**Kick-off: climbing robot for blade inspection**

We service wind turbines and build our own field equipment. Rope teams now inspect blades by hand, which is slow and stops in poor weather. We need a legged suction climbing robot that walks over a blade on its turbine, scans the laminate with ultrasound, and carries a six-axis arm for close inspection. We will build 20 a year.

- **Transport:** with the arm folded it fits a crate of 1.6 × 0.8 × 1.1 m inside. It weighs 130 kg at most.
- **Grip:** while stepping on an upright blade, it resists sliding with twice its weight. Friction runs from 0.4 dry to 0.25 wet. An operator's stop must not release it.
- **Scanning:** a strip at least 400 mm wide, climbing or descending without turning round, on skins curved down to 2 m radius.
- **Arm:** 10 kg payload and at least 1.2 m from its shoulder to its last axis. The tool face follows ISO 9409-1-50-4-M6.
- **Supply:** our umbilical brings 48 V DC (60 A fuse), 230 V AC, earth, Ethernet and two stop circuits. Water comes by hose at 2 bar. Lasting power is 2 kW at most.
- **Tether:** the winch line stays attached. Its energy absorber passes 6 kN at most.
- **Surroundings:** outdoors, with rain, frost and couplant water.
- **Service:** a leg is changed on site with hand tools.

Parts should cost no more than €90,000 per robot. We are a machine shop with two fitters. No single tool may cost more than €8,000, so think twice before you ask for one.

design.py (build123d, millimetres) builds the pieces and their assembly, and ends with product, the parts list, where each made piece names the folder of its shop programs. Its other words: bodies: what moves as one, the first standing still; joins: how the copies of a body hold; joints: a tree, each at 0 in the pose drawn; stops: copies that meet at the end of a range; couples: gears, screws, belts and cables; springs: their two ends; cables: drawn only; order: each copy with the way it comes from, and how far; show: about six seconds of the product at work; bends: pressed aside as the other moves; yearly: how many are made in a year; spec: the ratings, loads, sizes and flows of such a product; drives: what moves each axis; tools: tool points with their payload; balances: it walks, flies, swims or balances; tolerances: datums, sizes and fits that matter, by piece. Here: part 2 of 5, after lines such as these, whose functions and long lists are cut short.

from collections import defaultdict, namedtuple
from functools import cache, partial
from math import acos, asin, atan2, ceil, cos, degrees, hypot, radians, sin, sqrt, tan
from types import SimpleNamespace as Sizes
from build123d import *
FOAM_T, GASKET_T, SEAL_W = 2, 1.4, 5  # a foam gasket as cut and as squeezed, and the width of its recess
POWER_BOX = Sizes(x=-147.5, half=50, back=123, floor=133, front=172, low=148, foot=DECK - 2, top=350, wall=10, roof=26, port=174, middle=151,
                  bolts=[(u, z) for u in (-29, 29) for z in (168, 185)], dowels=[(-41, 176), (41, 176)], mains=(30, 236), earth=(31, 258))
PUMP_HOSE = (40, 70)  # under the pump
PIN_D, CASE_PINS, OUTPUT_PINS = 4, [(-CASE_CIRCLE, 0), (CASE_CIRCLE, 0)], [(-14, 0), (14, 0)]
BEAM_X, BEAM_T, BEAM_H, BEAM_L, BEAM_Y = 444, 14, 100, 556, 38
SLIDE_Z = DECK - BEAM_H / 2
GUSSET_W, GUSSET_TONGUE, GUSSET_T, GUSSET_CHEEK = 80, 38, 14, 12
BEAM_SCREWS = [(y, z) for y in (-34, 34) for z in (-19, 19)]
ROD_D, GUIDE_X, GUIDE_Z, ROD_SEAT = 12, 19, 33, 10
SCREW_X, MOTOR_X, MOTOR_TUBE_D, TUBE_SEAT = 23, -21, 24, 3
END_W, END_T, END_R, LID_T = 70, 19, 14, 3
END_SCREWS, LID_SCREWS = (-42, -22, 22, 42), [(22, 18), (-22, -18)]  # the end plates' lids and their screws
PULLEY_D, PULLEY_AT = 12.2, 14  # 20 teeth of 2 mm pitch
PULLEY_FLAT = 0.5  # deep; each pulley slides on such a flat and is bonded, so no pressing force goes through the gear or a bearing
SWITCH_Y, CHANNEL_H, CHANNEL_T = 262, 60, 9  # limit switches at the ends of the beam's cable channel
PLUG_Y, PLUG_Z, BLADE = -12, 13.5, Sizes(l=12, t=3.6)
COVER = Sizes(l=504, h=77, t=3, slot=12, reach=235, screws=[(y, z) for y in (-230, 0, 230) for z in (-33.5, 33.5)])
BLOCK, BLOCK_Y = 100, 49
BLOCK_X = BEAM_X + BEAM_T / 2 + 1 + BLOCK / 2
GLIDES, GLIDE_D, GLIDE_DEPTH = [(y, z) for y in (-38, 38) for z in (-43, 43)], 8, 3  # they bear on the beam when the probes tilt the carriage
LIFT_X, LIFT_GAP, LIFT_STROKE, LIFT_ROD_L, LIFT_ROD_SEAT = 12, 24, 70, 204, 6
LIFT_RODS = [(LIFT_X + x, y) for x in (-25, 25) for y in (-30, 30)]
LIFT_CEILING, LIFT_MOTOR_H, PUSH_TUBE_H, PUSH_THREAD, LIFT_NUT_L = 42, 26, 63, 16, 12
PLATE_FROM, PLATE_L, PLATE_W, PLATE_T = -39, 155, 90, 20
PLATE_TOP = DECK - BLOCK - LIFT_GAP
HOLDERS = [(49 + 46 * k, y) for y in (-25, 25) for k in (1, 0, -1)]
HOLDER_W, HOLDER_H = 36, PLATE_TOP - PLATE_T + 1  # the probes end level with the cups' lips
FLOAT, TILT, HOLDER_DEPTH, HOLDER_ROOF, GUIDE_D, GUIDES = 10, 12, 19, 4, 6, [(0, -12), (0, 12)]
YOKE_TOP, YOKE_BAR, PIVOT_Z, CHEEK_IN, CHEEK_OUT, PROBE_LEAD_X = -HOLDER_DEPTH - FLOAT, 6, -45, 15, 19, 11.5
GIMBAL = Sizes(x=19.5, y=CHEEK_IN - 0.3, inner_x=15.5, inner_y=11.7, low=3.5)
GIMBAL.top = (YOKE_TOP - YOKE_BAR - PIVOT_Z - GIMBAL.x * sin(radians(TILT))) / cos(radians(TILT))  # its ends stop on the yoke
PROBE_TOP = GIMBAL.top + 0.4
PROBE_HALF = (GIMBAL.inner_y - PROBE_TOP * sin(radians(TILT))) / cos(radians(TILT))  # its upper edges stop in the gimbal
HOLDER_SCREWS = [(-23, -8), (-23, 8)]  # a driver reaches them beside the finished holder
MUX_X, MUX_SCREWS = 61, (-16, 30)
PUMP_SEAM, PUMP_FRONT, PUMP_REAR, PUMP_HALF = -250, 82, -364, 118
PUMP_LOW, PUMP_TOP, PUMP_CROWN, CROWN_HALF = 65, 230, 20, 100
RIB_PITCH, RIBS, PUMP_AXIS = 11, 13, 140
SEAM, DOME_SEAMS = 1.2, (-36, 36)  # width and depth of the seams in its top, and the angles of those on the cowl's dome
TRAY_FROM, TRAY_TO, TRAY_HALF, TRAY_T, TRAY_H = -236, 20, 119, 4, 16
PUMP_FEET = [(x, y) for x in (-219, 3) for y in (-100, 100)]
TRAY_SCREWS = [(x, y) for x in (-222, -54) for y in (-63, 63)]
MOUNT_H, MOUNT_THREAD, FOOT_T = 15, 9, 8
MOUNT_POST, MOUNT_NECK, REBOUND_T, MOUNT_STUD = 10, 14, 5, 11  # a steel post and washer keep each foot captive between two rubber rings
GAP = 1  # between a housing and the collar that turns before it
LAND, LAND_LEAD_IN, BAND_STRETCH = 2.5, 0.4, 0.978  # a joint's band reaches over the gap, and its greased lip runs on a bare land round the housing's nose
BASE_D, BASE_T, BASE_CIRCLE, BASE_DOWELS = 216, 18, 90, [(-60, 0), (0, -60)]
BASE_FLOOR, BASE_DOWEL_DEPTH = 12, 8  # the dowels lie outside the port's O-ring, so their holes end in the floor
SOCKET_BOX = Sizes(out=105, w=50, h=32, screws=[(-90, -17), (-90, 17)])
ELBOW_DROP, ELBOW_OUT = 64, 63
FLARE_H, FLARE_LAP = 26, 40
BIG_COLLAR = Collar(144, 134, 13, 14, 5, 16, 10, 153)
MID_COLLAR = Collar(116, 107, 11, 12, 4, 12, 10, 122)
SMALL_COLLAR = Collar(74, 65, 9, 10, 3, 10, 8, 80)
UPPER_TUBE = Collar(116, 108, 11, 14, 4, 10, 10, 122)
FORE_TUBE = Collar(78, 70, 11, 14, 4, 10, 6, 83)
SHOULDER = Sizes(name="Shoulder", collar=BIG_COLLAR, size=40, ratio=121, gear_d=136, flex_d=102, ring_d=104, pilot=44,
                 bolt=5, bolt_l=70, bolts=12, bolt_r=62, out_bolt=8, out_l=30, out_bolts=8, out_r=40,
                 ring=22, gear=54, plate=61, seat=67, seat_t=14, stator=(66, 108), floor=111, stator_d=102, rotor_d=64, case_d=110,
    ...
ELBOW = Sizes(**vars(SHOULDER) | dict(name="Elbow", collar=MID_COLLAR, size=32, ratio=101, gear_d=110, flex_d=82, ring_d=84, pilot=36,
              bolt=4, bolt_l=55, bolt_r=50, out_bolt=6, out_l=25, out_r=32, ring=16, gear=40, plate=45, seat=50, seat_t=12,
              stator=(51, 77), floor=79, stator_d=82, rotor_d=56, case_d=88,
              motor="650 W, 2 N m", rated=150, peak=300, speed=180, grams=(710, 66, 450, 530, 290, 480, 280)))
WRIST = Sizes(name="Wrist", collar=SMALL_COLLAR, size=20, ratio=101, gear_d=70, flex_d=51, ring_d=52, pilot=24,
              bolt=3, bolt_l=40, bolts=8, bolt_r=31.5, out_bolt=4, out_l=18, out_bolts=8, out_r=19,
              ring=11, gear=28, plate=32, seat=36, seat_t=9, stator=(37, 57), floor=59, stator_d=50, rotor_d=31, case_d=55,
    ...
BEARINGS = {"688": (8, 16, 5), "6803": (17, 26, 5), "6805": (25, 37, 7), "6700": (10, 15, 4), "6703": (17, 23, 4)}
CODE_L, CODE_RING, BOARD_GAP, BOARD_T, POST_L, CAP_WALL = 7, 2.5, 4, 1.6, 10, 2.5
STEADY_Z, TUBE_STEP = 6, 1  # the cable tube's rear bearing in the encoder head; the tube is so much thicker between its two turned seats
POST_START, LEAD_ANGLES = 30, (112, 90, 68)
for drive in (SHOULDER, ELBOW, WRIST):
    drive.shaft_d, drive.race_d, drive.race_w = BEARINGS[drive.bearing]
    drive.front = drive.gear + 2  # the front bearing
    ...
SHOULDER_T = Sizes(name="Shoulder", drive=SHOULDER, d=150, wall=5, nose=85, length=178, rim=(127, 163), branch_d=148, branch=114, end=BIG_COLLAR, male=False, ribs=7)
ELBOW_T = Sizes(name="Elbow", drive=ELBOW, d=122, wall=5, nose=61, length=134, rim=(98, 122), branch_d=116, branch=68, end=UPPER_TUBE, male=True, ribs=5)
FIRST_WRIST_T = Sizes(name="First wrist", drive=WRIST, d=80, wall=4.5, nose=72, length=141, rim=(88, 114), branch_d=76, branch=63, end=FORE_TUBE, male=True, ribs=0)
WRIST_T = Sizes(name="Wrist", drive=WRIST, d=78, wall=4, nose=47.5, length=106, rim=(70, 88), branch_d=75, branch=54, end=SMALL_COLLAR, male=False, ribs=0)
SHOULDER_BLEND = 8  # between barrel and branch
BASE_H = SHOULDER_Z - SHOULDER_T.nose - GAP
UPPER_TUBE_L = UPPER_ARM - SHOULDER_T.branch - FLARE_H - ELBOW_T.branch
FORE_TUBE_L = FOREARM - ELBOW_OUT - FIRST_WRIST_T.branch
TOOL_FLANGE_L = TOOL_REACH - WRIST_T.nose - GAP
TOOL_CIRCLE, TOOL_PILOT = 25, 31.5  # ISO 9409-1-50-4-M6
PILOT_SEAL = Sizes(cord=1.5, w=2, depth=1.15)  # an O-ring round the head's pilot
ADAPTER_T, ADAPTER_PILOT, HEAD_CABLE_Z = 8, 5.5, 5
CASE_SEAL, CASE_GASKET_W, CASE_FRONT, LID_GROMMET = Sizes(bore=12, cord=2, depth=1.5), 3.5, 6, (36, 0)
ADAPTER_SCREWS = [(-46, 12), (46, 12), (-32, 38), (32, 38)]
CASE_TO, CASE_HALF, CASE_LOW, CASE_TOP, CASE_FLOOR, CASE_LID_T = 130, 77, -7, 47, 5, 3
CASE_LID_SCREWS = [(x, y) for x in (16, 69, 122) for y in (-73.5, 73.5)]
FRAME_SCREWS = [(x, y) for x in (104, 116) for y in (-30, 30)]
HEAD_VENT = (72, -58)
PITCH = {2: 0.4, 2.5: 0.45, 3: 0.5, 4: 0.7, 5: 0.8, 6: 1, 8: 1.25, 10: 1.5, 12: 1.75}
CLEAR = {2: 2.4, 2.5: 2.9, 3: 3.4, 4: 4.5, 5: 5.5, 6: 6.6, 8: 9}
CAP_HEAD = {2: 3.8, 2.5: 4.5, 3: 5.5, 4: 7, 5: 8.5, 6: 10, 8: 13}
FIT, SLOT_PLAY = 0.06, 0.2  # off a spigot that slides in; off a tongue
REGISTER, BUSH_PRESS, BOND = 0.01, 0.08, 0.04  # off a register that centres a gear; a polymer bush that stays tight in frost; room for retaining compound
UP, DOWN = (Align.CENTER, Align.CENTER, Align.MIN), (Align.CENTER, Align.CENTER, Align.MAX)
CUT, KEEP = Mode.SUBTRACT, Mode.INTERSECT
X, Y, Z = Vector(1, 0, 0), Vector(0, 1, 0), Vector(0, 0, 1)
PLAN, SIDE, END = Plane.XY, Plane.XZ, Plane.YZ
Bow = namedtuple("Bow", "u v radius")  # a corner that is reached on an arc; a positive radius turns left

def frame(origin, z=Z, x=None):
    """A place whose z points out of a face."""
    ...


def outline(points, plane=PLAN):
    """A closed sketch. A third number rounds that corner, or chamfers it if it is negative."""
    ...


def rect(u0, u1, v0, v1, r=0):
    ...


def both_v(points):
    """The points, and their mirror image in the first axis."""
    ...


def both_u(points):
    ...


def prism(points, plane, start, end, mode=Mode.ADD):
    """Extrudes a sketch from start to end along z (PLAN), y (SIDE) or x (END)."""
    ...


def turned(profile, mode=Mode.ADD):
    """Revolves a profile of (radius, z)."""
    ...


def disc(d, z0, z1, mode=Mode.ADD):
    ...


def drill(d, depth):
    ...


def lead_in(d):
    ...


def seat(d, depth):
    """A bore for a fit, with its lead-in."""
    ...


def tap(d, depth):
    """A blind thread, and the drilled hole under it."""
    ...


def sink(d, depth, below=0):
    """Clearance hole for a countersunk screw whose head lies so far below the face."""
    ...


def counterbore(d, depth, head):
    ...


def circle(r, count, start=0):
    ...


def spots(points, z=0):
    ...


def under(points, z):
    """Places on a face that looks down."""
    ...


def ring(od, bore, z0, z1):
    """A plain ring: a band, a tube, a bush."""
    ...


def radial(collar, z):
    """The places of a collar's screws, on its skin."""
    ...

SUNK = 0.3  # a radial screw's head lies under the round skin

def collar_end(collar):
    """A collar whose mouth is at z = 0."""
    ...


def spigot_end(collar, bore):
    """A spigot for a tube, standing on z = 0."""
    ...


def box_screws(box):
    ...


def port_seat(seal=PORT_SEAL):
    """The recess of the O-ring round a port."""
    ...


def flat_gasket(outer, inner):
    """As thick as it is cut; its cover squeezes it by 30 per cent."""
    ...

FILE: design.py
def make_beam():
    """Origin in its middle."""
    floor = BEAM_T / 2 - CHANNEL_T
    with BuildPart() as part:
        Box(BEAM_T, BEAM_L, BEAM_H)
        prism(both_v(both_u([(SWITCH_Y + 12, 8.5, 8.2), (COVER.l / 2, 8.5, 2), (COVER.l / 2, CHANNEL_H / 2, 9)])), END, floor, BEAM_T / 2, CUT)
        prism(rect(-COVER.l / 2, COVER.l / 2, -COVER.h / 2, COVER.h / 2, 8.2), END, BEAM_T / 2 - COVER.t, BEAM_T / 2, CUT)
        with Locations(frame((BEAM_T / 2 - COVER.t, 0, 0), X)), spots(COVER.screws):
            tap(3, 6.5)
        with Locations(frame((floor, -BEAM_Y, 0), X)):
            drill(24, BEAM_T - CHANNEL_T)
            with spots(BEAM_SCREWS):
                sink(6, BEAM_T - CHANNEL_T)
        with Locations(*[frame((floor, s * SWITCH_Y, 0), X) for s in (-1, 1)]):
            drill(3, BEAM_T - CHANNEL_T)
        with Locations(*[frame((0, s * BEAM_L / 2, z), Y * s) for z in END_SCREWS for s in (-1, 1)]):
            tap(5, 13.5)
    return part.part


def make_channel_cover():
    """x along the beam, y up."""
    c = COVER
    with BuildPart() as part:
        prism(rect(0.3 - c.l / 2, c.l / 2 - 0.3, 0.3 - c.h / 2, c.h / 2 - 0.3, 8.2), PLAN, 0, c.t)
        prism(rect(PLUG_Y - c.reach, PLUG_Y + c.reach, PLUG_Z - c.slot / 2, PLUG_Z + c.slot / 2, 3), PLAN, 0, c.t, CUT)
        with spots(c.screws, c.t):
            sink(3, c.t)
    return part.part


def make_slot_lip():
    """Its back, at y = 0, is bonded to an edge of the slot. It is drawn as it sits, pressed back where the plug's blade stands."""
    edge = COVER.slot / 2
    parted = both_u([(BLADE.l, edge), (BLADE.l / 4, edge - BLADE.t / 2, 10)])
    with BuildPart() as part:
        prism(both_v([(0, COVER.t / 2 - 0.1), (edge - 0.5, COVER.t / 2 - 0.1, 1.2)]), END, 3 - COVER.reach, COVER.reach - 3)
        prism([(BLOCK_Y - BEAM_Y + u, *rest) for u, *rest in parted], PLAN, -COVER.t, COVER.t, CUT)
    return part.part


def make_carriage_plug():
    """z = 0 is the carriage's back. Behind the cover its arm leads up to the channel's wall."""
    behind = 1 + COVER.t + 0.5
    with BuildPart() as part:
        disc(9.9, -8, 0)
        prism(both_v([(-BLADE.l / 2, 0), (-2, BLADE.t / 2, 3), (2, BLADE.t / 2, 3), (BLADE.l / 2, 0)]), PLAN, 0, behind)
        prism(rect(-3, 5, -BLADE.t / 2, CHANNEL_H / 2 - PLUG_Z - 0.5, 1), PLAN, behind, CHANNEL_T + 0.5)
    return part.part


BELT_FLOOR, SLIDE_MOTOR_L = 7, 170
MOTOR_SCREWS = [(MOTOR_X + u, v) for u, v in circle(8.5, 3)]


def end_plate(driven):
    """z = 0 is the face toward the beam."""
    with BuildPart() as part:
        prism(rect(-END_W / 2, END_W / 2, -BEAM_H / 2, BEAM_H / 2, END_R), PLAN, 0, END_T)
        with Locations(*under([(x, y) for x in (-GUIDE_X, GUIDE_X) for y in (-GUIDE_Z, GUIDE_Z)], 0)):
            seat(ROD_D, ROD_SEAT)
        with Locations(*under([(SCREW_X, 0)], 0)):
            seat(BEARINGS["688"][1] + BOND, BEARINGS["688"][2] + (0 if driven else 0.6))  # the driven end locates the screw, the other floats
            drill(13, BELT_FLOOR + 3)
        with spots([(0, y) for y in END_SCREWS], END_T):
            counterbore(5, END_T, 6)
        with spots(LID_SCREWS, END_T):
            tap(3, 7)
        if driven:  # the belt's pocket and the motor's seat
            prism(both_v([(MOTOR_X - 11.5, 11.5, 9), (SCREW_X + 9.5, 11.5, 9)]), PLAN, BELT_FLOOR, END_T, CUT)
            with Locations(*under([(MOTOR_X, 0)], 0)):
                seat(MOTOR_TUBE_D + 0.2, TUBE_SEAT)
                drill(10, BELT_FLOOR)
            with spots(MOTOR_SCREWS, BELT_FLOOR):
                drill(CLEAR[2], BELT_FLOOR - TUBE_SEAT)
    return part.part


def make_drive_end_plate():
    return end_plate(True)


def make_idle_end_plate():
    return end_plate(False)


def make_end_lid():
    with BuildPart() as part:
        prism(rect(-END_W / 2, END_W / 2, -BEAM_H / 2, BEAM_H / 2, END_R), PLAN, 0, LID_T)
        with spots(LID_SCREWS, LID_T):
            sink(3, LID_T)
    return part.part


MOTOR_TUBE_L = BEAM_Y + BEAM_L / 2 - GUSSET_W / 2 + 2 * TUBE_SEAT - 0.5


def make_motor_tube():
    return ring(MOTOR_TUBE_D, MOTOR_TUBE_D - 1.6, 0, MOTOR_TUBE_L)


def make_guide_shaft():
    half = BEAM_L / 2 + ROD_SEAT - 0.3
    with BuildPart() as part:
        turned([(0, -half), (ROD_D / 2 - 0.015, -half, -0.8), (ROD_D / 2 - 0.015, half, -0.8), (0, half)])
    return part.part


def make_ball_screw():
    half = BEAM_L / 2
    with BuildPart() as part:
        turned([(0, -half - 5), (4.005, -half - 5, -0.3), (4.005, -half), (5.2, -half), (5.2, 1 - half), (6, 1 - half), (6, half - 1), (5.2, half - 1), (5.2, half),
                (4.005, half), (4.005, half + 5), (2.985, half + 5), (2.985, half + PULLEY_AT + 4, -0.3), (0, half + PULLEY_AT + 4)])
        prism(rect(2.98 - PULLEY_FLAT, 4, -2, 2), PLAN, half + PULLEY_AT - 4.2, half + PULLEY_AT + 4, CUT)
    return part.part


def make_ball_nut():
    with BuildPart() as part:
        turned([(6.03, 0), (10.98, 0, -0.5), (10.98, 36), (6.03, 36)])
        with Locations(frame((-11, 0, 18), -X)):
            drill(4.1, 2)
    return part.part


def make_slide_motor():
    with BuildPart() as part:
        disc(22, -SLIDE_MOTOR_L, 0)
        disc(9.96, 0, 2)
        disc(4.1, -20, 2, CUT)
        with spots(circle(8.5, 3)):
            drill(2, 5)
    return part.part


def make_slide_motor_shaft():
    end = PULLEY_AT + 4 - TUBE_SEAT
    with BuildPart() as part:
        turned([(0, -19.9), (1.985, -19.9), (1.985, end, -0.3), (0, end)])
        prism(rect(1.98 - PULLEY_FLAT, 3, -2, 2), PLAN, PULLEY_AT - 4.2 - TUBE_SEAT, end, CUT)
    return part.part


def make_pulley(bore, flanged):
    """The belt is laid in the flanged pulley, and slid onto the plain one."""
    rim = [(7.8, 4.2), (7.8, 3.4), (PULLEY_D / 2, 3.4)] if flanged else [(PULLEY_D / 2, 4.2, -0.5)]
    with BuildPart() as part:
        turned(both_v([(bore / 2, 4.2), *rim]))
        prism(rect(bore / 2 - PULLEY_FLAT, bore / 2 + 1, -2, 2), PLAN, -4.2, 4.2)
    return part.part


def make_belt():
    with BuildPart() as part:
        for r, mode in ((PULLEY_D / 2 + 0.7, Mode.ADD), (PULLEY_D / 2, CUT)):
            prism(rect(MOTOR_X - r, SCREW_X + r, -r, r, r), PLAN, -3, 3, mode)
    return part.part


def make_limit_switch():
    with BuildPart() as part:
        prism(rect(-8, 8, -6, 6, 1), PLAN, 0, CHANNEL_T)
        with Locations((0, 0, CHANNEL_T)):
            counterbore(3, CHANNEL_T, CHANNEL_T - 3.5)
    return part.part


BUSH_D, BUSH_L = 14, 20
CARRIAGE_BACK = BEAM_X - BLOCK_X  # the beam's middle, seen from the carriage
LIFT_MOTOR_SCREWS = [(LIFT_X, -17), (LIFT_X, 17)]


def make_carriage():
    """Origin in its middle."""
    half = BLOCK / 2
    with BuildPart() as part:
        Box(BLOCK, BLOCK, BLOCK)
        with spots(LIFT_RODS, half):
            seat(BUSH_D, BLOCK)
        with Locations(*under(LIFT_RODS, -half)):
            lead_in(BUSH_D)
        for s in (-1, 1):
            with Locations(*[frame((CARRIAGE_BACK + GUIDE_X, s * half, z), Y * s) for z in (-GUIDE_Z, GUIDE_Z)]):
                seat(BUSH_D, half)
        with Locations(frame((CARRIAGE_BACK + SCREW_X, half, 0), Y)):
            seat(22, 36)
            drill(13, BLOCK)
        prism(rect(LIFT_X - 27, LIFT_X + 30, -22, 22, 14), PLAN, -half, LIFT_CEILING, CUT)  # room of the lift's motor
        prism(rect(LIFT_X - 15, LIFT_X + 15, 5 - half, half - 5, 11), PLAN, -half, LIFT_CEILING, CUT)  # it saves weight
        with Locations(*under(LIFT_MOTOR_SCREWS, LIFT_CEILING)):
            tap(3, 5)
        with Locations(frame((-half, half - 18, 0), -X)):
            drill(4, 5)
        with Locations(*[frame((-half, y, z), -X) for y, z in GLIDES]):
            seat(GLIDE_D, GLIDE_DEPTH)
        with Locations(frame((-half, PLUG_Y, PLUG_Z), -X)):
            drill(10, half + LIFT_X - 22)
    return part.part


def make_glide():
    with BuildPart() as part:
        r = (GLIDE_D + BUSH_PRESS) / 2
        turned([(0, -GLIDE_DEPTH), (r, -GLIDE_DEPTH, -0.4), (r, 0.7, -0.4), (0, 0.7)])
    return part.part


def make_lift_motor():
    with BuildPart() as part:
        disc(42, -LIFT_MOTOR_H, 0)
        disc(8.06, -LIFT_MOTOR_H, -4, CUT)
        with spots([(x - LIFT_X, y) for x, y in LIFT_MOTOR_SCREWS]):
            drill(3.2, LIFT_MOTOR_H)
    return part.part


def make_lift_screw():
    """The collar on its tip keeps the nut captive, and ends the stroke."""
    collar = PLATE_TOP + PUSH_TUBE_H - LIFT_NUT_L + LIFT_GAP - LIFT_STROKE - SLIDE_Z - LIFT_CEILING
    with BuildPart() as part:
        turned([(0, collar - 2), (5, collar - 2, -0.5), (5, collar), (4, collar), (4, -4.05), (0, -4.05)])
    return part.part


def make_push_tube():
    r, floor = PUSH_THREAD / 2, PUSH_TUBE_H - LIFT_NUT_L
    with BuildPart() as part:
        turned([(5.25, -14), (r, -14, -1), (r, -3), (r - 1.1, -3), (r - 1.1, 0), (r + 2, 0), (r + 2, PUSH_TUBE_H, -0.5), (7, PUSH_TUBE_H, -0.5), (7, floor), (5.25, floor)])
    return part.part


def make_lift_rod():
    with BuildPart() as part:
        turned([(0, 0), (ROD_D / 2 - 0.015, 0, -0.5), (ROD_D / 2 - 0.015, LIFT_ROD_L, -1), (0, LIFT_ROD_L)])
        with Locations(*under([(0, 0)], 0)):
            tap(5, 14)
    return part.part


TRUNK_X = LIFT_X + 19


def make_probe_plate():
    """z = 0 is its top; x and y as the carriage's."""
    with BuildPart() as part:
        prism(rect(PLATE_FROM, PLATE_FROM + PLATE_L, -PLATE_W / 2, PLATE_W / 2), PLAN, -PLATE_T, 0)
        for y in {y for _, y in HOLDERS}:
            prism(rect(PLATE_FROM, PLATE_FROM + PLATE_L, y - HOLDER_W / 2, y + HOLDER_W / 2), PLAN, -PLATE_T, 1 - PLATE_T, CUT)
        prism(rect(LIFT_X - 11, LIFT_X + 11, -HOLDER_W / 2, HOLDER_W / 2), PLAN, -PLATE_T, 1 - PLATE_T, CUT)
        with spots(LIFT_RODS):
            seat(ROD_D, LIFT_ROD_SEAT)
        with Locations(*under(LIFT_RODS, 1 - PLATE_T)):
            counterbore(5, PLATE_T - 1 - LIFT_ROD_SEAT, 5.5)
        with Locations(*under(HOLDERS, 1 - PLATE_T)):
            with spots(HOLDER_SCREWS):
                tap(3, 7)
            with spots(GUIDES):  # the guides' heads rise into these
                drill(11.5, FLOAT + 5)
        with Locations(*under([(MUX_X + x, 0) for x in MUX_SCREWS], -PLATE_T)):
            tap(3, 7)
        with spots([(LIFT_X, 0)]):
            drill(PUSH_THREAD, PLATE_T)
        with spots([(TRUNK_X, 0)]):
            drill(10, PLATE_T)
    return part.part


def make_multiplexer():
    with BuildPart() as part:
        prism(rect(-36, 36, -5.5, 5.5, 1), PLAN, -15, 0)
        with Locations(*under([(x, 0) for x in MUX_SCREWS], -15)):
            counterbore(3, 15, 12)
    return part.part


def make_holder_frame():
    half = HOLDER_W / 2 - 0.05
    with BuildPart() as part:
        prism(both_v([(19, half, 2), (-19, half, 2), (-19, 12, 2.2), (-26.5, 12, 2)]), PLAN, -HOLDER_ROOF, 0)
        prism(rect(-8, 8, -half, half, 2), PLAN, -HOLDER_DEPTH, -HOLDER_ROOF)
        for s in (-1, 1):
            prism(rect(s * 15, s * 19, -9, 9), PLAN, -HOLDER_DEPTH, -HOLDER_ROOF)
        with spots(GUIDES):
            seat(GUIDE_D + 2, HOLDER_DEPTH)
        with Locations(*under([(0, 0)], -HOLDER_DEPTH)):
            drill(13, HOLDER_DEPTH - HOLDER_ROOF)
        with spots(HOLDER_SCREWS):
            drill(CLEAR[3], HOLDER_ROOF)
    return part.part


def make_guide_bush():
    """Its bore closes by the press."""
    bore, r = (GUIDE_D + BUSH_PRESS + 0.05) / 2, (GUIDE_D + 2 + BUSH_PRESS) / 2
    with BuildPart() as part:
        turned([(bore, -HOLDER_DEPTH), (r, -HOLDER_DEPTH, -0.3), (r, 0), (5.5, 0), (5.5, 1), (bore, 1)])
    return part.part


ROCK_PIVOTS = [frame((0, s * CHEEK_OUT, PIVOT_Z), Y * s) for s in (-1, 1)]
ROLL_PIVOTS = [frame((s * GIMBAL.x, 0, PIVOT_Z), X * s) for s in (-1, 1)]
PIVOT_WALL, PIVOT_D = CHEEK_OUT - CHEEK_IN, 2.5


def make_holder_yoke():
    low = YOKE_TOP - YOKE_BAR
    with BuildPart() as part:
        prism(both_u([(GIMBAL.x, YOKE_TOP), (GIMBAL.x, low), (11, low, 4.2), (5, PIVOT_Z - GIMBAL.low, 4)]), SIDE, -CHEEK_OUT, CHEEK_OUT)
        prism(rect(-GIMBAL.x, GIMBAL.x, -CHEEK_IN, CHEEK_IN), PLAN, -HOLDER_H, low, CUT)
        with Locations((0, 0, YOKE_TOP)):
            with spots(GUIDES):
                drill(4, YOKE_BAR)
            with spots([(-PROBE_LEAD_X, 0), (PROBE_LEAD_X, 0)]):
                drill(5, YOKE_BAR)
        with Locations(*ROCK_PIVOTS):
            drill(4, PIVOT_WALL)
    return part.part


def make_holder_gimbal():
    g = GIMBAL
    with BuildPart() as part:
        prism(rect(-g.x, g.x, -g.y, g.y, 2), PLAN, PIVOT_Z - g.low, PIVOT_Z + g.top)
        prism(rect(-g.inner_x, g.inner_x, -g.inner_y, g.inner_y, 2.2), PLAN, PIVOT_Z - g.low, PIVOT_Z + g.top, CUT)
        with Locations(*ROCK_PIVOTS):
            drill(PIVOT_D + 0.1, CHEEK_OUT - g.inner_y)
        with Locations(*ROLL_PIVOTS):
            drill(4, PIVOT_WALL)
    return part.part


def make_probe():
    """Its wedge is ramped at 30 degrees on the two sides that lead in a scan."""
    half, top = GIMBAL.inner_x - 0.3, PIVOT_Z + PROBE_TOP
    with BuildPart() as part:
        prism(both_u([(7, top), (7, PIVOT_Z + 4), (half, PIVOT_Z + 4), (half, -HOLDER_H, -1.5)]), SIDE, -PROBE_HALF, PROBE_HALF)
        prism(both_u([(PROBE_HALF, top), (PROBE_HALF, 1.5 - HOLDER_H), (PROBE_HALF - 2.6, -HOLDER_H)]), END, -half, half, KEEP)
        prism(rect(-half, half, -PROBE_HALF, PROBE_HALF, 2), PLAN, -HOLDER_H, top, KEEP)
        with Locations(*ROLL_PIVOTS):
            drill(PIVOT_D + 0.1, PIVOT_WALL + 3)
    return part.part


def make_probe_pivot():
    with BuildPart() as part:
        turned([(0, 0), (2, 0, -0.3), (2, -PIVOT_WALL), (PIVOT_D / 2, -PIVOT_WALL), (PIVOT_D / 2, -PIVOT_WALL - 2.2, -0.2), (0, -PIVOT_WALL - 2.2)])
        prism(circle(2 / sqrt(3), 6), PLAN, -2, 0, CUT)
    return part.part


SPRING_L = -YOKE_TOP - HOLDER_ROOF


def make_holder_spring():
    return ring(12, 10, 0, SPRING_L)


# ================================================================ pump; z = 0 is the deck
CROWN_R = (CROWN_HALF**2 + PUMP_CROWN**2) / (2 * PUMP_CROWN)
RIB_ZS = [PUMP_LOW + 8 + RIB_PITCH * k for k in range(RIBS)]
EYE_X, FOOT_Z, PUMP_LEAD = -171, TRAY_T + MOUNT_H, (POWER_BOX.x - POWER_BOX.mains[0], 97)


def pump_plan(inset, rear):
    side, front = PUMP_HALF - inset, PUMP_FRONT - inset
    return [(rear, -side), (front, -side), Bow(front, side, 600), (rear, side)]


def make_pump_housing():
    top = [(PUMP_HALF, PUMP_LOW, 4), (PUMP_HALF, PUMP_TOP, 5), (CROWN_HALF, PUMP_TOP), Bow(-CROWN_HALF, PUMP_TOP, CROWN_R), (-PUMP_HALF, PUMP_TOP, 5), (-PUMP_HALF, PUMP_LOW, 4)]
    with BuildPart() as part:
        prism(top, END, PUMP_SEAM, PUMP_FRONT + 20)
        prism(pump_plan(0, PUMP_SEAM), PLAN, 0, PUMP_TOP + PUMP_CROWN + 1, KEEP)
        prism(rect(PUMP_FRONT - 2, PUMP_FRONT + 20, PUMP_TOP - 6, PUMP_TOP + 30), SIDE, -PUMP_HALF, PUMP_HALF, CUT)
        for s in (-1, 1):
            prism(rect(s * CROWN_HALF, s * (CROWN_HALF + SEAM), PUMP_TOP - SEAM, PUMP_TOP), END, PUMP_SEAM, PUMP_FRONT, CUT)
        groove = outline(pump_plan(-1, PUMP_SEAM)) - outline(pump_plan(5, PUMP_SEAM - 1))
        extrude([(Pos(0, 0, z) * groove).face() for z in RIB_ZS], 6, dir=Z, mode=CUT)
        prism(rect(-132, -40, RIB_ZS[4] + 1, RIB_ZS[7] + 5), SIDE, -PUMP_HALF - 0.5, 6 - PUMP_HALF)
        prism([(PUMP_FRONT - 4, -PUMP_HALF + 8), Bow(PUMP_FRONT - 4, PUMP_HALF - 8, 210), (PUMP_FRONT - 30, PUMP_HALF - 8), (PUMP_FRONT - 30, 8 - PUMP_HALF)], PLAN, PUMP_LOW - 4, PUMP_LOW + 3)
        prism(both_u([(110, FOOT_Z), (110, FOOT_Z + FOOT_T, 2), (88, FOOT_Z + FOOT_T, 1.5), (84, PUMP_LOW)]), END, TRAY_FROM + 4, TRAY_TO - 4)
        prism(both_u([(76, FOOT_Z), (72, PUMP_LOW - 10, 8)]), END, TRAY_FROM, TRAY_TO, CUT)
        prism(rect(8 - PUMP_HALF, PUMP_HALF - 8, PUMP_LOW + 4, PUMP_TOP - 4, 6), END, PUMP_SEAM, PUMP_FRONT - 8, CUT)
        with spots(PUMP_FEET, FOOT_Z + FOOT_T):
            drill(MOUNT_NECK, FOOT_T)
        with Locations((EYE_X, 0, PUMP_TOP + PUMP_CROWN)):
            drill(26, 1)
            drill(8, 16)
        with Locations((-212, 42, PUMP_TOP + PUMP_CROWN)):
            drill(40, 13)
        with Locations(frame((PUMP_FRONT - 2, 0, PUMP_TOP + 6), X)):
            drill(12, 6)
        with Locations(*under([PUMP_HOSE, PUMP_LEAD], PUMP_LOW)):
            drill(13, 5)
    return part.part


def make_pump_cowl():
    seam, ribs_from = PUMP_SEAM - 1, PUMP_SEAM - 36

    def plan(inset):
        return [(seam, PUMP_HALF - inset), (ribs_from, PUMP_HALF - inset), Bow(PUMP_REAR + inset, CROWN_HALF - inset, 260), Bow(PUMP_REAR + inset, inset - CROWN_HALF, 520),
                Bow(ribs_from, inset - PUMP_HALF, 260), (seam, inset - PUMP_HALF)]

    with BuildPart() as part:
        prism(plan(0), PLAN, PUMP_LOW, PUMP_TOP)
        chamfer([e for e in part.edges().group_by(Axis.Z)[-1] if e.center().X < seam - 1], 2.5)
        axis, crown = Axis((seam, 0, 0), Z), PUMP_TOP + PUMP_CROWN
        revolve(outline([(0, PUMP_TOP), (CROWN_HALF, PUMP_TOP), Bow(0, crown, CROWN_R)], END.offset(seam)), axis, 180)
        revolve(outline(rect(CROWN_HALF, CROWN_HALF + SEAM, PUMP_TOP - SEAM, PUMP_TOP), END.offset(seam)), axis, 180, mode=CUT)
        prism(rect(PUMP_REAR - 12, seam - CROWN_HALF, -SEAM, SEAM), PLAN, PUMP_TOP - 2 * SEAM, PUMP_TOP, CUT)
        arc = outline([(0, crown + 1), (0, crown - SEAM), Bow(CROWN_HALF + 0.5, PUMP_TOP - SEAM, -CROWN_R), (CROWN_HALF + 0.5, crown + 1)], SIDE)
        extrude([Pos(seam, 0) * Rot(0, 0, 180 + angle) * arc for angle in DOME_SEAMS], SEAM / 2, both=True, mode=CUT)
        prism(rect(8 - PUMP_HALF, PUMP_HALF - 8, PUMP_LOW + 4, PUMP_TOP - 4, 6), END, seam, PUMP_SEAM + 6)  # its lip in the housing
        prism(rect(5 - PUMP_HALF, PUMP_HALF - 5, PUMP_LOW + 1, PUMP_TOP - 1), END, seam, PUMP_SEAM)
        prism(plan(8), PLAN, PUMP_LOW + 4, PUMP_TOP - 4, CUT)
        prism(rect(11 - PUMP_HALF, PUMP_HALF - 11, PUMP_LOW + 7, PUMP_TOP - 7, 3), END, seam, PUMP_SEAM + 6, CUT)
        with Locations(*[((ribs_from + seam) / 2, s * PUMP_HALF, z) for z in RIB_ZS for s in (-1, 1)]):
            Box(seam - ribs_from, 10, 6, align=UP, mode=CUT)
        with Locations(*[(PUMP_REAR, 0, z) for z in RIB_ZS[2:-2]]):  # air inlet
            Box(24, 120, 6, align=UP, mode=CUT)
    return part.part


def make_pump_stator():
    """Motor, end shields and the cylinder with its offset bore; z along the shaft"""
    with BuildPart() as part:
        disc(140, 0, 300)
        prism(rect(-30, 30, PUMP_LOW + 4 - PUMP_AXIS, -60), PLAN, 10, 290)
        disc(20.1, 0, 300, CUT)
        disc(71, 15, 145, CUT)
        with Locations((0, -6, 0)):
            disc(100, 165, 280, CUT)
    return part.part


def make_pump_rotor():
    with BuildPart() as part:
        disc(20, -60, 298)
        disc(70, 20, 140)
        disc(80, 165.1, 279.9)
        disc(130, -60, -56)
        with PolarLocations(42, 7):
            with Locations((0, 0, -56)):
                Box(44, 3, 36, align=UP)
            with Locations((-12, 0, 165.1)):
                Box(27.6, 4, 114.8, align=UP)
    return part.part


def make_pump_tray():
    edge = [(TRAY_HALF, 0, 2 * TRAY_T), (TRAY_HALF, TRAY_H), (TRAY_HALF - TRAY_T, TRAY_H), (TRAY_HALF - TRAY_T, TRAY_T, TRAY_T)]
    with BuildPart() as part:
        prism(both_u(edge), END, TRAY_FROM, TRAY_TO)
        with spots(TRAY_SCREWS, TRAY_T):
            drill(CLEAR[8], TRAY_T)
        with spots(PUMP_FEET, TRAY_T):
            drill(CLEAR[6], TRAY_T)
    return part.part


def make_pump_mount():
    """The rubber under a foot; its neck takes the pump's weight on an upright blade."""
    with BuildPart() as part:
        turned([(MOUNT_POST / 2, 0), (11, 0), (11, MOUNT_H), (MOUNT_NECK / 2, MOUNT_H), (MOUNT_NECK / 2, MOUNT_H + FOOT_T - 0.5), (MOUNT_POST / 2, MOUNT_H + FOOT_T - 0.5)])
    return part.part


POST_H = MOUNT_H + FOOT_T + REBOUND_T


def make_mount_post():
    with BuildPart() as part:
        disc(MOUNT_POST, 0, POST_H)
        disc(6, POST_H, POST_H + MOUNT_STUD)
        disc(6, 0, MOUNT_THREAD, CUT)
    return part.part


# ================================================================ arm: the outside
def rim_plane(t, above=0):
    """The slanted face between a housing and its cap."""
    return frame((0, 0, sum(t.rim) / 2), Vector(t.rim[0] - t.rim[1], 0, t.d), Vector(t.d, 0, t.rim[1] - t.rim[0])) * Pos(0, 0, above)


def branch_end(t):
    return frame((t.branch, 0, t.nose), X, Z)


def branch_bore(t):
    return t.end.bore - (12 if t.male else 5)


def housing_skin(t):
    """Barrel and branch. Toward its output the barrel narrows on the branch's side."""
    r, shift = t.d / 2, t.d / 110
    with BuildPart() as part:
        disc(t.d, 0, t.length)
        with Locations((-shift, 0, 0)):
            Cone(r - shift + 0.2, r - shift + t.length / 9, t.length, align=UP, mode=KEEP)
        with Locations(frame((0, 0, t.nose), X, -Z)):
            disc(t.branch_d, 0, t.branch - (0 if t.male else t.end.width))
        if t is SHOULDER_T:
            fillet(part.edges(Select.NEW).filter_by(GeomType.BSPLINE), SHOULDER_BLEND)
    return part.part


def housing_room(t, front_d):
    """What the core leaves hollow: the gear's bore, the neck of its seat, the motor's room and the branch."""
    j, rear, stock = t.drive, t.drive.seat + t.drive.seat_t, (t.drive.gear_d - front_d) / 2
    with BuildPart() as part:
        with Locations(frame((0, 0, t.nose), X, -Z)):
            disc(branch_bore(t), 0, t.branch)
        disc(t.d - 1, 0, rear, CUT)
        turned([(0, 0), (front_d / 2, 0), (front_d / 2, j.seat - stock, 0.9 * stock), (j.case_d / 2 + 1, j.seat - stock), (j.case_d / 2 + 1, rear),
                (t.d / 2 - t.wall, rear, 0.45 * t.wall), (t.d / 2 - t.wall, t.length), (0, t.length)])
    return part.part

def housing(t):
    j, skin, room, land = t.drive, housing_skin(t), housing_room(t, t.drive.gear_d), t.drive.collar.od / 2
    with BuildPart() as part:
        add(skin)
        with Locations(rim_plane(t)):
            disc(2 * t.d, 0, t.d, CUT)
        with Locations(branch_end(t)):
            spigot_end(t.end, branch_bore(t)) if t.male else collar_end(t.end)
        add(room, mode=CUT)
        turned([(land - LAND_LEAD_IN, 0), (land, LAND_LEAD_IN), (land, LAND), (t.d, LAND), (t.d, 0)], CUT)
        with Locations(*under([(0, 0)], 0)):
            lead_in(j.gear_d)
        with Locations(*under(gear_bolts(j), j.seat)):
            drill(j.bolt, j.seat_t)
    return part.part


def cap(t):
    j, r, top = t.drive, t.d / 2, t.length
    floor, edge, taper = j.board_top + POST_L, 7 if t is FIRST_WRIST_T else 4, 1 if t.ribs else 2
    with BuildPart() as part:
        disc(t.d + 2, t.rim[0] - 1, top)  # the bead round its rim
        with Locations(rim_plane(t, GASKET_T + 4)):
            disc(2 * t.d, 0, t.d, CUT)
        turned([(0, t.rim[0] - 1), (r, t.rim[0] - 1), (r - taper, top - edge, 3), (r - edge - taper, top, 3), (0, top)])
        turned([(0, t.rim[0] - 1), (r - t.wall, t.rim[0] - 1), (r - CAP_WALL - taper, top - edge - 1), (r - edge - taper - 1.5, top - CAP_WALL), (0, top - CAP_WALL)], CUT)
        with Locations(rim_plane(t, GASKET_T)):
            drill(2 * t.d, t.d)
        with spots(posts(j), top):
            disc(10, floor - top, -1)
            drill(6.5, top - floor - CAP_WALL)
            drill(CLEAR[3], top - floor)
        if t.ribs:  # the grooved crown of the large caps
            rows = [(y, sqrt((r - 9) ** 2 - (abs(y) + 2) ** 2)) for y in range(-8 * t.ribs, 8 * t.ribs + 1, 8)]
            extrude([outline(rect(s * 14, s * reach, y - 2, y + 2), PLAN.offset(top)) for y, reach in rows for s in (-1, 1)], 1, dir=-Z, mode=CUT)
    return part.part


def gasket(t):
    """Flat in its own plane, and as thick as it is cut; the cap squeezes it by 30 per cent."""
    stretch = hypot(t.d, t.rim[1] - t.rim[0]) / t.d
    with BuildPart() as part:
        with BuildSketch():
            Ellipse(t.d / 2 * stretch - 0.3, t.d / 2 - 0.3)
            Ellipse((t.d / 2 - t.wall) * stretch, t.d / 2 - t.wall, mode=CUT)
        extrude(amount=FOAM_T)
    return part.part


def band(collar):
    """Its bore is drawn as made; it is stretched over the collar."""
    return ring(collar.band, round(BAND_STRETCH * collar.od, 1), 0, collar.width)


def lip_band_section(collar):
    """Its inside from the collar's step up to the lip's edge, and its outside from there down again."""
    bore, r, mouth = round(BAND_STRETCH * collar.od / 2, 1), collar.band / 2, collar.width
    edge = mouth + GAP + LAND - 0.3
    return [(bore + 0.15, 0), (bore, mouth), (bore - 0.4, edge)], [(bore + 0.8, edge), (bore + 2.4, mouth + 0.3), (r - 0.2, mouth + 0.3), (r, 0)]


def lip_band(collar):
    """The rotary seal of a joint. Drawn as moulded; it is stretched over the collar and the housing's land."""
    inside, outside = lip_band_section(collar)
    with BuildPart() as part:
        turned(inside + outside)
    return part.part


BASE_LEAD = frame((-SHOULDER_T.d / 2, 0, BASE_T + SOCKET_BOX.h / 2), -X)


def make_arm_base():
    c, r = BIG_COLLAR, SHOULDER_T.d / 2
    with BuildPart() as part:
        turned([(12, 0), (BASE_D / 2, 0, -0.5), (BASE_D / 2, BASE_T, -1), (r, BASE_T, 3), (r, BASE_H - c.width), (c.od / 2, BASE_H - c.width), (c.od / 2, BASE_H),
                (c.bore / 2, BASE_H, -0.5), (c.bore / 2, BASE_H - c.depth), (c.bore / 2 - 2, BASE_H - c.depth), (c.bore / 2 - 2, BASE_FLOOR, 2), (12, BASE_FLOOR)])
        with Locations(*radial(c, BASE_H - c.width / 2)):
            sink(c.screw, 6, SUNK)
        with spots(circle(BASE_CIRCLE, 4, 45), BASE_T):
            counterbore(8, BASE_T, 9)
        with spots([(0, -BASE_CIRCLE), (0, BASE_CIRCLE)], BASE_T):
            drill(8, BASE_T)
        with Locations(*under(BASE_DOWELS, 0)):
            seat(6.02, BASE_DOWEL_DEPTH)
            drill(5.7, BASE_DOWEL_DEPTH + 1)
        with Locations(*under(SOCKET_BOX.screws, 0)):
            counterbore(4, BASE_T, 8)
        with Locations(BASE_LEAD):
            drill(8, 12)
    return part.part


def make_socket_box():
    b, r = SOCKET_BOX, SHOULDER_T.d / 2 + 0.3
    x = sqrt(r * r - b.w**2 / 4)
    with BuildPart() as part:
        prism([(-b.out, b.w / 2, 4), (-b.out, -b.w / 2, 4), (-x, -b.w / 2), Bow(-x, b.w / 2, -r)], PLAN, 0, b.h)
        disc(2 * r + 6, 0, 3.2, CUT)
        with Locations(*under(b.screws, 0)):
            drill(3.2, 14)
        with Locations(frame((-b.out, 0, b.h / 2), -X)):
            drill(16, 35)
    return part.part


CLOCK_PIN = frame((UPPER_TUBE.od / 2, 0, FLARE_LAP / 2), X)  # a dowel through the bonded lap sets the elbow's axis parallel to the shoulder's


def make_upper_arm_foot():
    c, t, r = BIG_COLLAR, UPPER_TUBE, SHOULDER_T.branch_d / 2
    top = FLARE_H + FLARE_LAP
    with BuildPart() as part:
        turned([(c.bore / 2 - 13, 0.5 - c.depth, -0.5), (c.bore / 2 - FIT / 2, 0.5 - c.depth, -0.8), (c.bore / 2 - FIT / 2, 0), (r, 0), (r, 4, 2), (t.od / 2, 10, 18), (t.od / 2, FLARE_H),
                (t.bore / 2 - 0.1, FLARE_H), (t.bore / 2 - 0.1, top, -1), (t.bore / 2 - 4, top), (t.bore / 2 - 4, 12), (c.bore / 2 - 13, 4)])
        with Locations(*radial(c, -c.width / 2)):
            drill(c.screw, 19)
        with Locations(Pos(0, 0, FLARE_H) * CLOCK_PIN):
            drill(PIN_D, 9)
    return part.part


TUBE_STOCK = 1  # a drawn tube's bore is so much under its bored ends


def tube(collar, length, lap, ends, pins=()):
    r, raw, top = collar.bore / 2, (collar.bore - TUBE_STOCK) / 2, length - collar.depth
    with BuildPart() as part:
        turned([(r, 0, -0.5), (collar.od / 2, 0), (collar.od / 2, length), (r, length, -0.5), (r, top - 1), (raw, top - 1.5), (raw, lap + 1.5), (r, lap + 1)])
        with Locations(*[p for z in ends for p in radial(collar, z)]):
            sink(collar.screw, 5, SUNK)
        for pin in pins:
            with Locations(pin):
                drill(PIN_D, 5)
    return part.part


def make_upper_arm_tube():
    return tube(UPPER_TUBE, UPPER_TUBE_L, FLARE_LAP, [UPPER_TUBE_L - UPPER_TUBE.width / 2], [CLOCK_PIN])


def make_forearm_tube():
    return tube(FORE_TUBE, FORE_TUBE_L, FORE_TUBE.depth, [FORE_TUBE.width / 2, FORE_TUBE_L - FORE_TUBE.width / 2])


ELBOW_OUTLET = frame((ELBOW_OUT, 0, -ELBOW_DROP), X, Z)
ELBOW_BORES = MID_COLLAR.bore - 5, FORE_TUBE.bore - 12


def elbow_loft(hollow):
    """Circles between the outside and the inside of the bend, from the joint's collar to the forearm."""
    r0, r1, top = ELBOW_T.d / 2 - 2, FORE_TUBE.od / 2, -MID_COLLAR.width
    walls = [r0 - ELBOW_BORES[0] / 2, 6.5, 5.5, 5, 5.5, 7.5, r1 - ELBOW_BORES[1] / 2]
    sections = []
    for k, wall in enumerate(walls):
        a = radians(90 * k / (len(walls) - 1))
        outer = Vector(ELBOW_OUT - (ELBOW_OUT + r0) * cos(a), 0, top - (top + ELBOW_DROP + r1) * sin(a))
        inner = Vector(ELBOW_OUT - (ELBOW_OUT - r0) * cos(a), 0, top - (top + ELBOW_DROP - r1) * (k / (len(walls) - 1)))
        across = inner - outer
        sections.append(Wire.make_circle(across.length / 2 - wall * hollow, Plane((inner + outer) / 2, x_dir=across, z_dir=across.cross(Y))))
    return Solid.make_loft(sections)


def make_elbow():
    with BuildPart() as part:
        add(elbow_loft(False))
        disc(MID_COLLAR.od, -MID_COLLAR.width, 0)
        add(elbow_loft(True), mode=CUT)
        seat(MID_COLLAR.bore, MID_COLLAR.depth)
        with Locations(*radial(MID_COLLAR, -MID_COLLAR.width / 2)):
            sink(MID_COLLAR.screw, 6, SUNK)
        with Locations(ELBOW_OUTLET):
            spigot_end(FORE_TUBE, ELBOW_BORES[1])
    return part.part


def make_tool_flange():
    """z = 0 is the collar's mouth; the far face is ISO 9409-1-50-4-M6."""
    c, low = SMALL_COLLAR, -TOOL_FLANGE_L
    seal, recess = TOOL_PILOT / 2 + PILOT_SEAL.w, low + PILOT_SEAL.depth
    with BuildPart() as part:
        turned([(TOOL_PILOT / 2, recess, -0.3), (seal, recess), (seal, low), (31.5, low, -0.5), (31.5, low + 6), (37.5, low + 6, -1), (37.5, -c.width), (c.od / 2, -c.width), (c.od / 2, 0),
                (c.bore / 2, 0, -0.5), (c.bore / 2, -c.depth), (c.bore / 2 - 2, -c.depth), (c.bore / 2 - 2, low + 12), (TOOL_PILOT / 2, low + 12)])
        with Locations(*radial(c, -c.width / 2)):
            sink(c.screw, 4.5, SUNK)
        with Locations(*under(circle(TOOL_CIRCLE, 4, 45), low)):
            drill(6, 12)
        with Locations(*under([(TOOL_CIRCLE, 0)], low)):
            seat(6, 12)
    return part.part


# ================================================================ arm: the drives
def gear_bolts(j):
    return circle(j.bolt_r, j.bolts, 180 / j.bolts)


def output_bolts(j):
    return circle(j.out_r, j.out_bolts)


def posts(j):
    return circle(j.post_r, 3, POST_START)


def brake_bolts(j):
    return circle(j.brake_r, 3, POST_START)


PILOT_L, SEAL_CORD = 7, 1.5
CASE_PLAY = 0.03  # in the gear's own bore: it centres the motor within 0.05, which the wave generator's Oldham coupling takes up


def output_flange(j):
    c, r, low = j.collar, j.pilot / 2 - 0.015, -GAP - j.collar.depth
    with BuildPart() as part:
        turned([(j.tube[0] / 2, low, -0.5), (c.bore / 2 - FIT / 2, low, -0.8), (c.bore / 2 - FIT / 2, -GAP, -0.3), (j.ring_d / 2 - 1, -GAP), (j.ring_d / 2 - 1, 0), (r, 0),
                (r, 2.5), (r - 1.15, 2.5), (r - 1.15, 4.5), (r, 4.5), (r, PILOT_L, -0.8), (j.tube[0] / 2, PILOT_L, -0.5)])
        with spots(output_bolts(j)):
            drill(CLEAR[j.out_bolt], -low)
        with Locations(*[p * Pos(0, 0, (c.bore - c.od) / 2) for p in radial(c, -GAP - c.width / 2)]):
            tap(c.screw, c.length + SUNK - (c.od - c.bore) / 2 + 1.5 * PITCH[c.screw])
    return part.part


def motor_leads(j):
    return [circle(j.post_r - 1.5, 1, angle)[0] for angle in LEAD_ANGLES]


def cable_tube(j):
    """One turned seat lies in the output flange; the other carries the output's encoder ring and, next to it, the rear bearing."""
    r, bore, low, ring_z = j.tube[0] / 2 - 0.01, j.tube[1] / 2, -GAP - j.collar.depth, j.code + CODE_RING + 0.5
    body, top = (j.tube[0] + TUBE_STEP) / 2, j.board_z - 0.5
    with BuildPart() as part:
        turned([(bore, low), (r, low, -0.3), (r, PILOT_L), (body, PILOT_L), (body, ring_z), (r, ring_z), (r, top, -0.3), (bore, top)])
    return part.part


def bearing_plate(j):
    """The front bearing is bonded in it, and locates the shaft."""
    r, top, seat_r = (j.gear_d - CASE_PLAY) / 2, j.front + j.race_w, j.race_d / 2 + 0.01
    with BuildPart() as part:
        turned([(j.race_d / 2 - 2, j.gear), (r, j.gear, -0.5), (r, j.plate, -0.3), (j.stator_d / 2 - 0.015, j.plate), (j.stator_d / 2 - 0.015, top, -0.5),
                (seat_r, top, -0.5), (seat_r, j.front), (j.race_d / 2 - 2, j.front)])
        with spots(gear_bolts(j), j.plate):
            drill(CLEAR[j.bolt], j.plate - j.gear)
    return part.part


def motor_case(j):
    """The rear bearing slides in it as the shaft warms up."""
    r, race, seat_r = (j.gear_d - CASE_PLAY) / 2, j.floor + j.race_w + 0.3, (j.race_d + REGISTER) / 2
    with BuildPart() as part:
        turned([(j.stator_d / 2, j.plate, -0.5), (r, j.plate, -0.3), (r, j.seat, -0.5), (j.case_d / 2, j.seat), (j.case_d / 2, j.brake, -0.8), (j.race_d / 2 - 2, j.brake), (j.race_d / 2 - 2, race),
                (seat_r, race), (seat_r, j.floor, -0.5), (j.stator_d / 2 - 1, j.floor), (j.stator_d / 2 - 1, j.stator[1]), (j.stator_d / 2, j.stator[1])])
        with spots(gear_bolts(j), j.seat):
            drill(CLEAR[j.bolt], j.seat - j.plate)
        with spots(brake_bolts(j), j.brake):
            drill(j.brake_bolt, j.brake - j.floor)
        with spots(posts(j), j.brake):
            tap(3, j.race_w - 1)
        with spots(motor_leads(j), j.brake):
            drill(ceil(j.lead) + 0.5, j.brake - j.floor)
    return part.part


def wave_seat(j):
    return j.gear - 1 - (j.gear - j.ring) * 0.4, j.gear - 1


def wave_radius(j):
    """The shaft's ground seat, 0.04 tight in the wave generator."""
    return j.shaft_d / 2 - 0.48


def motor_shaft(j):
    r, hub, inner = j.shaft_d / 2, j.shaft_d / 2 + 1.4, j.front + j.race_w
    nose, tail = wave_seat(j)[0], j.code + CODE_RING
    with BuildPart() as part:
        turned([(j.shaft_bore / 2, nose), (wave_radius(j), nose, -0.3), (wave_radius(j), j.gear - 1), (r + 0.005, j.gear - 0.5), (r + 0.005, inner), (hub, inner), (hub, j.floor - 0.2, -0.3),
                (r + 0.005, j.floor - 0.2), (r + 0.005, j.brake + 0.5), (r - 0.49, j.brake + 1), (r - 0.49, j.code - 0.5), (r - 1, j.code), (r - 1, tail, -0.3), (j.shaft_bore / 2, tail)])
    return part.part


def drive_board(j):
    with BuildPart() as part:
        turned(rect(j.board_hole / 2, j.board_d / 2, 0, j.board_t))
        with spots(posts(j), j.board_t):
            drill(3.2, j.board_t)
        with spots(j.terminals, j.board_t):
            drill(j.terminal_d, j.board_t)
    return part.part


def make_shoulder_output_flange():
    return output_flange(SHOULDER)


def make_shoulder_cable_tube():
    return cable_tube(SHOULDER)


def make_shoulder_bearing_plate():
    return bearing_plate(SHOULDER)


def make_shoulder_motor_case():
    return motor_case(SHOULDER)


def make_shoulder_motor_shaft():
    return motor_shaft(SHOULDER)


def make_elbow_output_flange():
    return output_flange(ELBOW)


def make_elbow_cable_tube():
    return cable_tube(ELBOW)


def make_elbow_bearing_plate():
    return bearing_plate(ELBOW)


def make_elbow_motor_case():
    return motor_case(ELBOW)


def make_elbow_motor_shaft():
    return motor_shaft(ELBOW)


def make_wrist_output_flange():
    return output_flange(WRIST)


def make_wrist_cable_tube():
    return cable_tube(WRIST)


def make_wrist_bearing_plate():
    return bearing_plate(WRIST)


def make_wrist_motor_case():
    return motor_case(WRIST)


def make_wrist_motor_shaft():
    return motor_shaft(WRIST)


def make_shoulder_housing():
    return housing(SHOULDER_T)


def make_shoulder_cap():
    return cap(SHOULDER_T)


def make_shoulder_gasket():
    return gasket(SHOULDER_T)


def make_elbow_housing():
    return housing(ELBOW_T)


def make_elbow_cap():
    return cap(ELBOW_T)


def make_elbow_gasket():
    return gasket(ELBOW_T)


def make_first_wrist_housing():
    return housing(FIRST_WRIST_T)


def make_first_wrist_cap():
    return cap(FIRST_WRIST_T)


def make_first_wrist_gasket():
    return gasket(FIRST_WRIST_T)


def make_wrist_housing():
    return housing(WRIST_T)


def make_wrist_cap():
    return cap(WRIST_T)


def make_wrist_gasket():
    return gasket(WRIST_T)


def make_shoulder_band():
    return band(BIG_COLLAR)


def make_elbow_band():
    return band(UPPER_TUBE)


def make_forearm_band():
    return band(FORE_TUBE)


def make_shoulder_lip_band():
    return lip_band(BIG_COLLAR)


def make_elbow_lip_band():
    return lip_band(MID_COLLAR)


def make_wrist_lip_band():
    return lip_band(SMALL_COLLAR)


def make_drive_board():
    return drive_board(SHOULDER)


def make_wrist_drive_board():
    return drive_board(WRIST)


def make_outer_ring(j):
    """Crossed roller bearing: the rollers run in the V between the rings."""
    r, mid, v = j.ring_d / 2 + 0.05, j.ring / 2, j.ring / 8
    with BuildPart() as part:
        turned([(r, 0), (j.gear_d / 2 - 0.015, 0), (j.gear_d / 2 - 0.015, j.ring, -0.5), (r, j.ring), (r, mid + v), (r + v, mid), (r, mid - v)])
        with Locations(*under(gear_bolts(j), 0)):
            drill(CLEAR[j.bolt], j.ring)
            drill(CAP_HEAD[j.bolt] + 0.5, j.bolt + 0.5)
    return part.part


def make_inner_ring(j):
    r, mid, v = j.ring_d / 2, j.ring / 2, j.ring / 8
    with BuildPart() as part:
        turned([(j.pilot / 2, 0, -0.5), (r, 0), (r, mid - v), (r + v, mid), (r, mid + v), (r, j.ring - 0.3), (j.pilot / 2, j.ring - 0.3)])
        with Locations(*under(output_bolts(j), 0)):
            drill(j.out_bolt, j.ring - 0.3)
    return part.part


def make_circular_spline(j):
    teeth, r = wave_seat(j)[0], j.flex_d / 2 + 0.05
    with BuildPart() as part:
        turned([(r + 1.5, j.ring), ((j.gear_d - REGISTER) / 2, j.ring), ((j.gear_d - REGISTER) / 2, j.gear, -0.5), (r, j.gear), (r, teeth), (r + 1.5, teeth)])
        with spots(gear_bolts(j), j.gear):
            drill(CLEAR[j.bolt], j.gear - j.ring)
    return part.part


def make_flexspline(j):
    r, low = j.flex_d / 2, j.ring - 0.3
    with BuildPart() as part:
        turned([(j.pilot / 2, low), (j.pilot / 2 + 3, low), (j.pilot / 2 + 3, low + 1), (r, low + 1, 1.5), (r, j.gear - 1), (r - 0.8, j.gear - 1), (r - 0.8, low + 1.8, 0.7), (j.pilot / 2 + 3, low + 1.8),
                (j.pilot / 2 + 3, low + 3), (j.pilot / 2, low + 3)])
    return part.part


def make_wave_generator(j):
    (z0, z1), r, bore = wave_seat(j), j.flex_d / 2 - 0.85, j.shaft_d / 2 - 0.5
    with BuildPart() as part:
        turned([(bore, z0), (bore + 3, z0), (bore + 3, z0 + 2), (0.7 * r, z0 + 2), (0.7 * r, z0), (r, z0, -0.5), (r, z1), (bore, z1)])
    return part.part


def make_v_ring(j):
    """It grips the cable tube. Its lip runs on the wave generator's hub at z = 0, and keeps the gear's grease from encoder and brake."""
    r = (j.tube[0] + TUBE_STEP) / 2
    with BuildPart() as part:
        turned([(r - 0.2, -4.5), (r + 3, -4.5), (r + 3, -2.2), (r + 1, -2.2), (r + 3.8, -0.5), (r + 3.5, 0.2), (r - 0.2, -1.6)])
    return part.part


def make_stator(j):
    (z0, z1), r, bore, turns = j.stator, j.stator_d / 2 - 0.02, j.rotor_d / 2 + 0.5, j.race_w / 2
    with BuildPart() as part:
        turned([(bore + 1, z0, 1), (r - 2, z0, 1), (r - 2, z0 + turns - 1), (r, z0 + turns - 1), (r, z1), (bore, z1), (bore, z0 + turns - 1), (bore + 1, z0 + turns - 1)])
    return part.part


def make_rotor(j):
    return ring(j.rotor_d, j.shaft_d + 2.84, j.stator[0] + j.race_w / 2 - 1, j.stator[1])


def make_brake(j):
    """Coil, armature and pressure plate round the friction disc; z = 0 is the motor case."""
    hub, slot = j.shaft_d / 2 + 2.5, j.brake_r - 2
    with BuildPart() as part:
        turned([(hub, 0), (j.brake_d / 2, 0), (j.brake_d / 2, j.brake_l), (hub, j.brake_l), (hub, j.brake_l - 1.5), (slot, j.brake_l - 1.5), (slot, j.brake_l - 4), (hub, j.brake_l - 4)])
        with spots(brake_bolts(j), j.brake_l):
            drill(j.brake_bolt + 0.2, j.brake_l)
    return part.part


def make_brake_disc(j):
    r = j.shaft_d / 2 - 0.47
    with BuildPart() as part:
        turned([(r, 1), (r + 2.5, 1), (r + 2.5, j.brake_l - 3.9), (j.brake_r - 2.5, j.brake_l - 3.9), (j.brake_r - 2.5, j.brake_l - 1.6), (r, j.brake_l - 1.6)])
    return part.part


def make_read_head(j):
    """Its back has a boss for the cable tube's bearing."""
    r, (_, od, width) = j.code_d / 2 + 0.5, BEARINGS[j.steady]
    race, top = (od + REGISTER) / 2, STEADY_Z + width
    with BuildPart() as part:
        turned([(r, 0), (j.brake_d / 2, 0), (j.brake_d / 2, CODE_L), (race + 1.5, CODE_L), (race + 1.5, top), (race, top, -0.3), (race, STEADY_Z), (r, STEADY_Z)])
        with spots(brake_bolts(j), CODE_L):
            drill(j.brake_bolt + 0.2, CODE_L)
    return part.part


def make_standoff(length):
    with BuildPart() as part:
        prism(circle(5 / sqrt(3), 6, 30), PLAN, 0, length)
        disc(3, -STUD_L[length], 0)
        with Locations((0, 0, length)):
            drill(3, min(7, length - 1))
    return part.part


STUD_L = {6: 5, 10: 6, 22: 3, 28: 5}


# ================================================================ inspection head
def make_head_adapter():
    with BuildPart() as part:
        prism(both_u([(52, 45, 6), (52, 2, 8), (36, -8, 8), (36, -36, 26)]), END, 0, ADAPTER_T)
        with Locations(frame((0, 0, 0), -X)):
            disc(TOOL_PILOT - 0.03, 0, ADAPTER_PILOT - 0.5)
            with Locations((0, 0, ADAPTER_PILOT - 0.5)):
                Cone(TOOL_PILOT / 2 - 0.015, TOOL_PILOT / 2 - 0.515, 0.5, align=UP)
        with Locations(frame((ADAPTER_T, 0, 0), X)):
            with spots(circle(TOOL_CIRCLE, 4, 45)):
                sink(6, ADAPTER_T)
            with spots([(0, TOOL_CIRCLE)]):
                drill(6.02, ADAPTER_T)
            with spots([(0, HEAD_CABLE_Z)]):
                drill(10, ADAPTER_T + ADAPTER_PILOT)
                port_seat(CASE_SEAL)
            with spots(ADAPTER_SCREWS):
                drill(CLEAR[5], ADAPTER_T)
    return part.part


PULSER = Sizes(x=62, y=0, l=72, w=112, h=30)


SIDE_RECESS, FRONT_RECESS = 7, 3


def case_pocket(wider):
    return rect(ADAPTER_T + 8 - wider, CASE_TO - CASE_FRONT + wider, 10 - CASE_HALF - wider, CASE_HALF - 10 + wider, 11 + wider)


def make_case_gasket():
    return flat_gasket(case_pocket(CASE_GASKET_W - 0.3), case_pocket(0))


def make_head_case():
    floor = CASE_LOW + CASE_FLOOR
    with BuildPart() as part:
        prism(rect(ADAPTER_T, CASE_TO, -CASE_HALF, CASE_HALF, 4), PLAN, CASE_LOW, CASE_TOP)
        prism(case_pocket(0), PLAN, floor, CASE_TOP, CUT)
        prism(case_pocket(CASE_GASKET_W), PLAN, CASE_TOP - GASKET_T, CASE_TOP, CUT)
        for s in (-1, 1):
            prism(rect(ADAPTER_T + 7, CASE_TO - 7, 13, 34, 3.2), SIDE, s * CASE_HALF, s * (CASE_HALF - SIDE_RECESS), CUT)
            prism([(ADAPTER_T, CASE_LOW), (ADAPTER_T + 6, CASE_LOW), (ADAPTER_T + 6, CASE_LOW + 12, 3.2), (ADAPTER_T, CASE_LOW + 12)], SIDE, s * CASE_HALF, s * (CASE_HALF - SIDE_RECESS), CUT)
        prism(rect(-62, 62, 22, 40, 3.2), END, CASE_TO - FRONT_RECESS, CASE_TO, CUT)
        with spots(CASE_LID_SCREWS, CASE_TOP):
            tap(3, 6.5)
        with spots(FRAME_SCREWS, floor):
            drill(4, CASE_FLOOR)
        with spots(box_screws(PULSER), floor):
            drill(3, CASE_FLOOR)
        with spots([HEAD_VENT], floor):
            drill(12, CASE_FLOOR)
        with Locations(frame((ADAPTER_T, 0, 0), -X)):
            with spots([(y, -z) for y, z in ADAPTER_SCREWS]):
                drill(5, 8)
            with spots([(0, -HEAD_CABLE_Z)]):
                drill(10, 8)
        with Locations(frame((CASE_TO, 0, HEAD_CABLE_Z), X)):
            drill(10, CASE_FRONT)
    return part.part


CAMERA_Z = CASE_TOP + CASE_LID_T
MODULE_SCREWS = [(60, -16), (60, 16)]
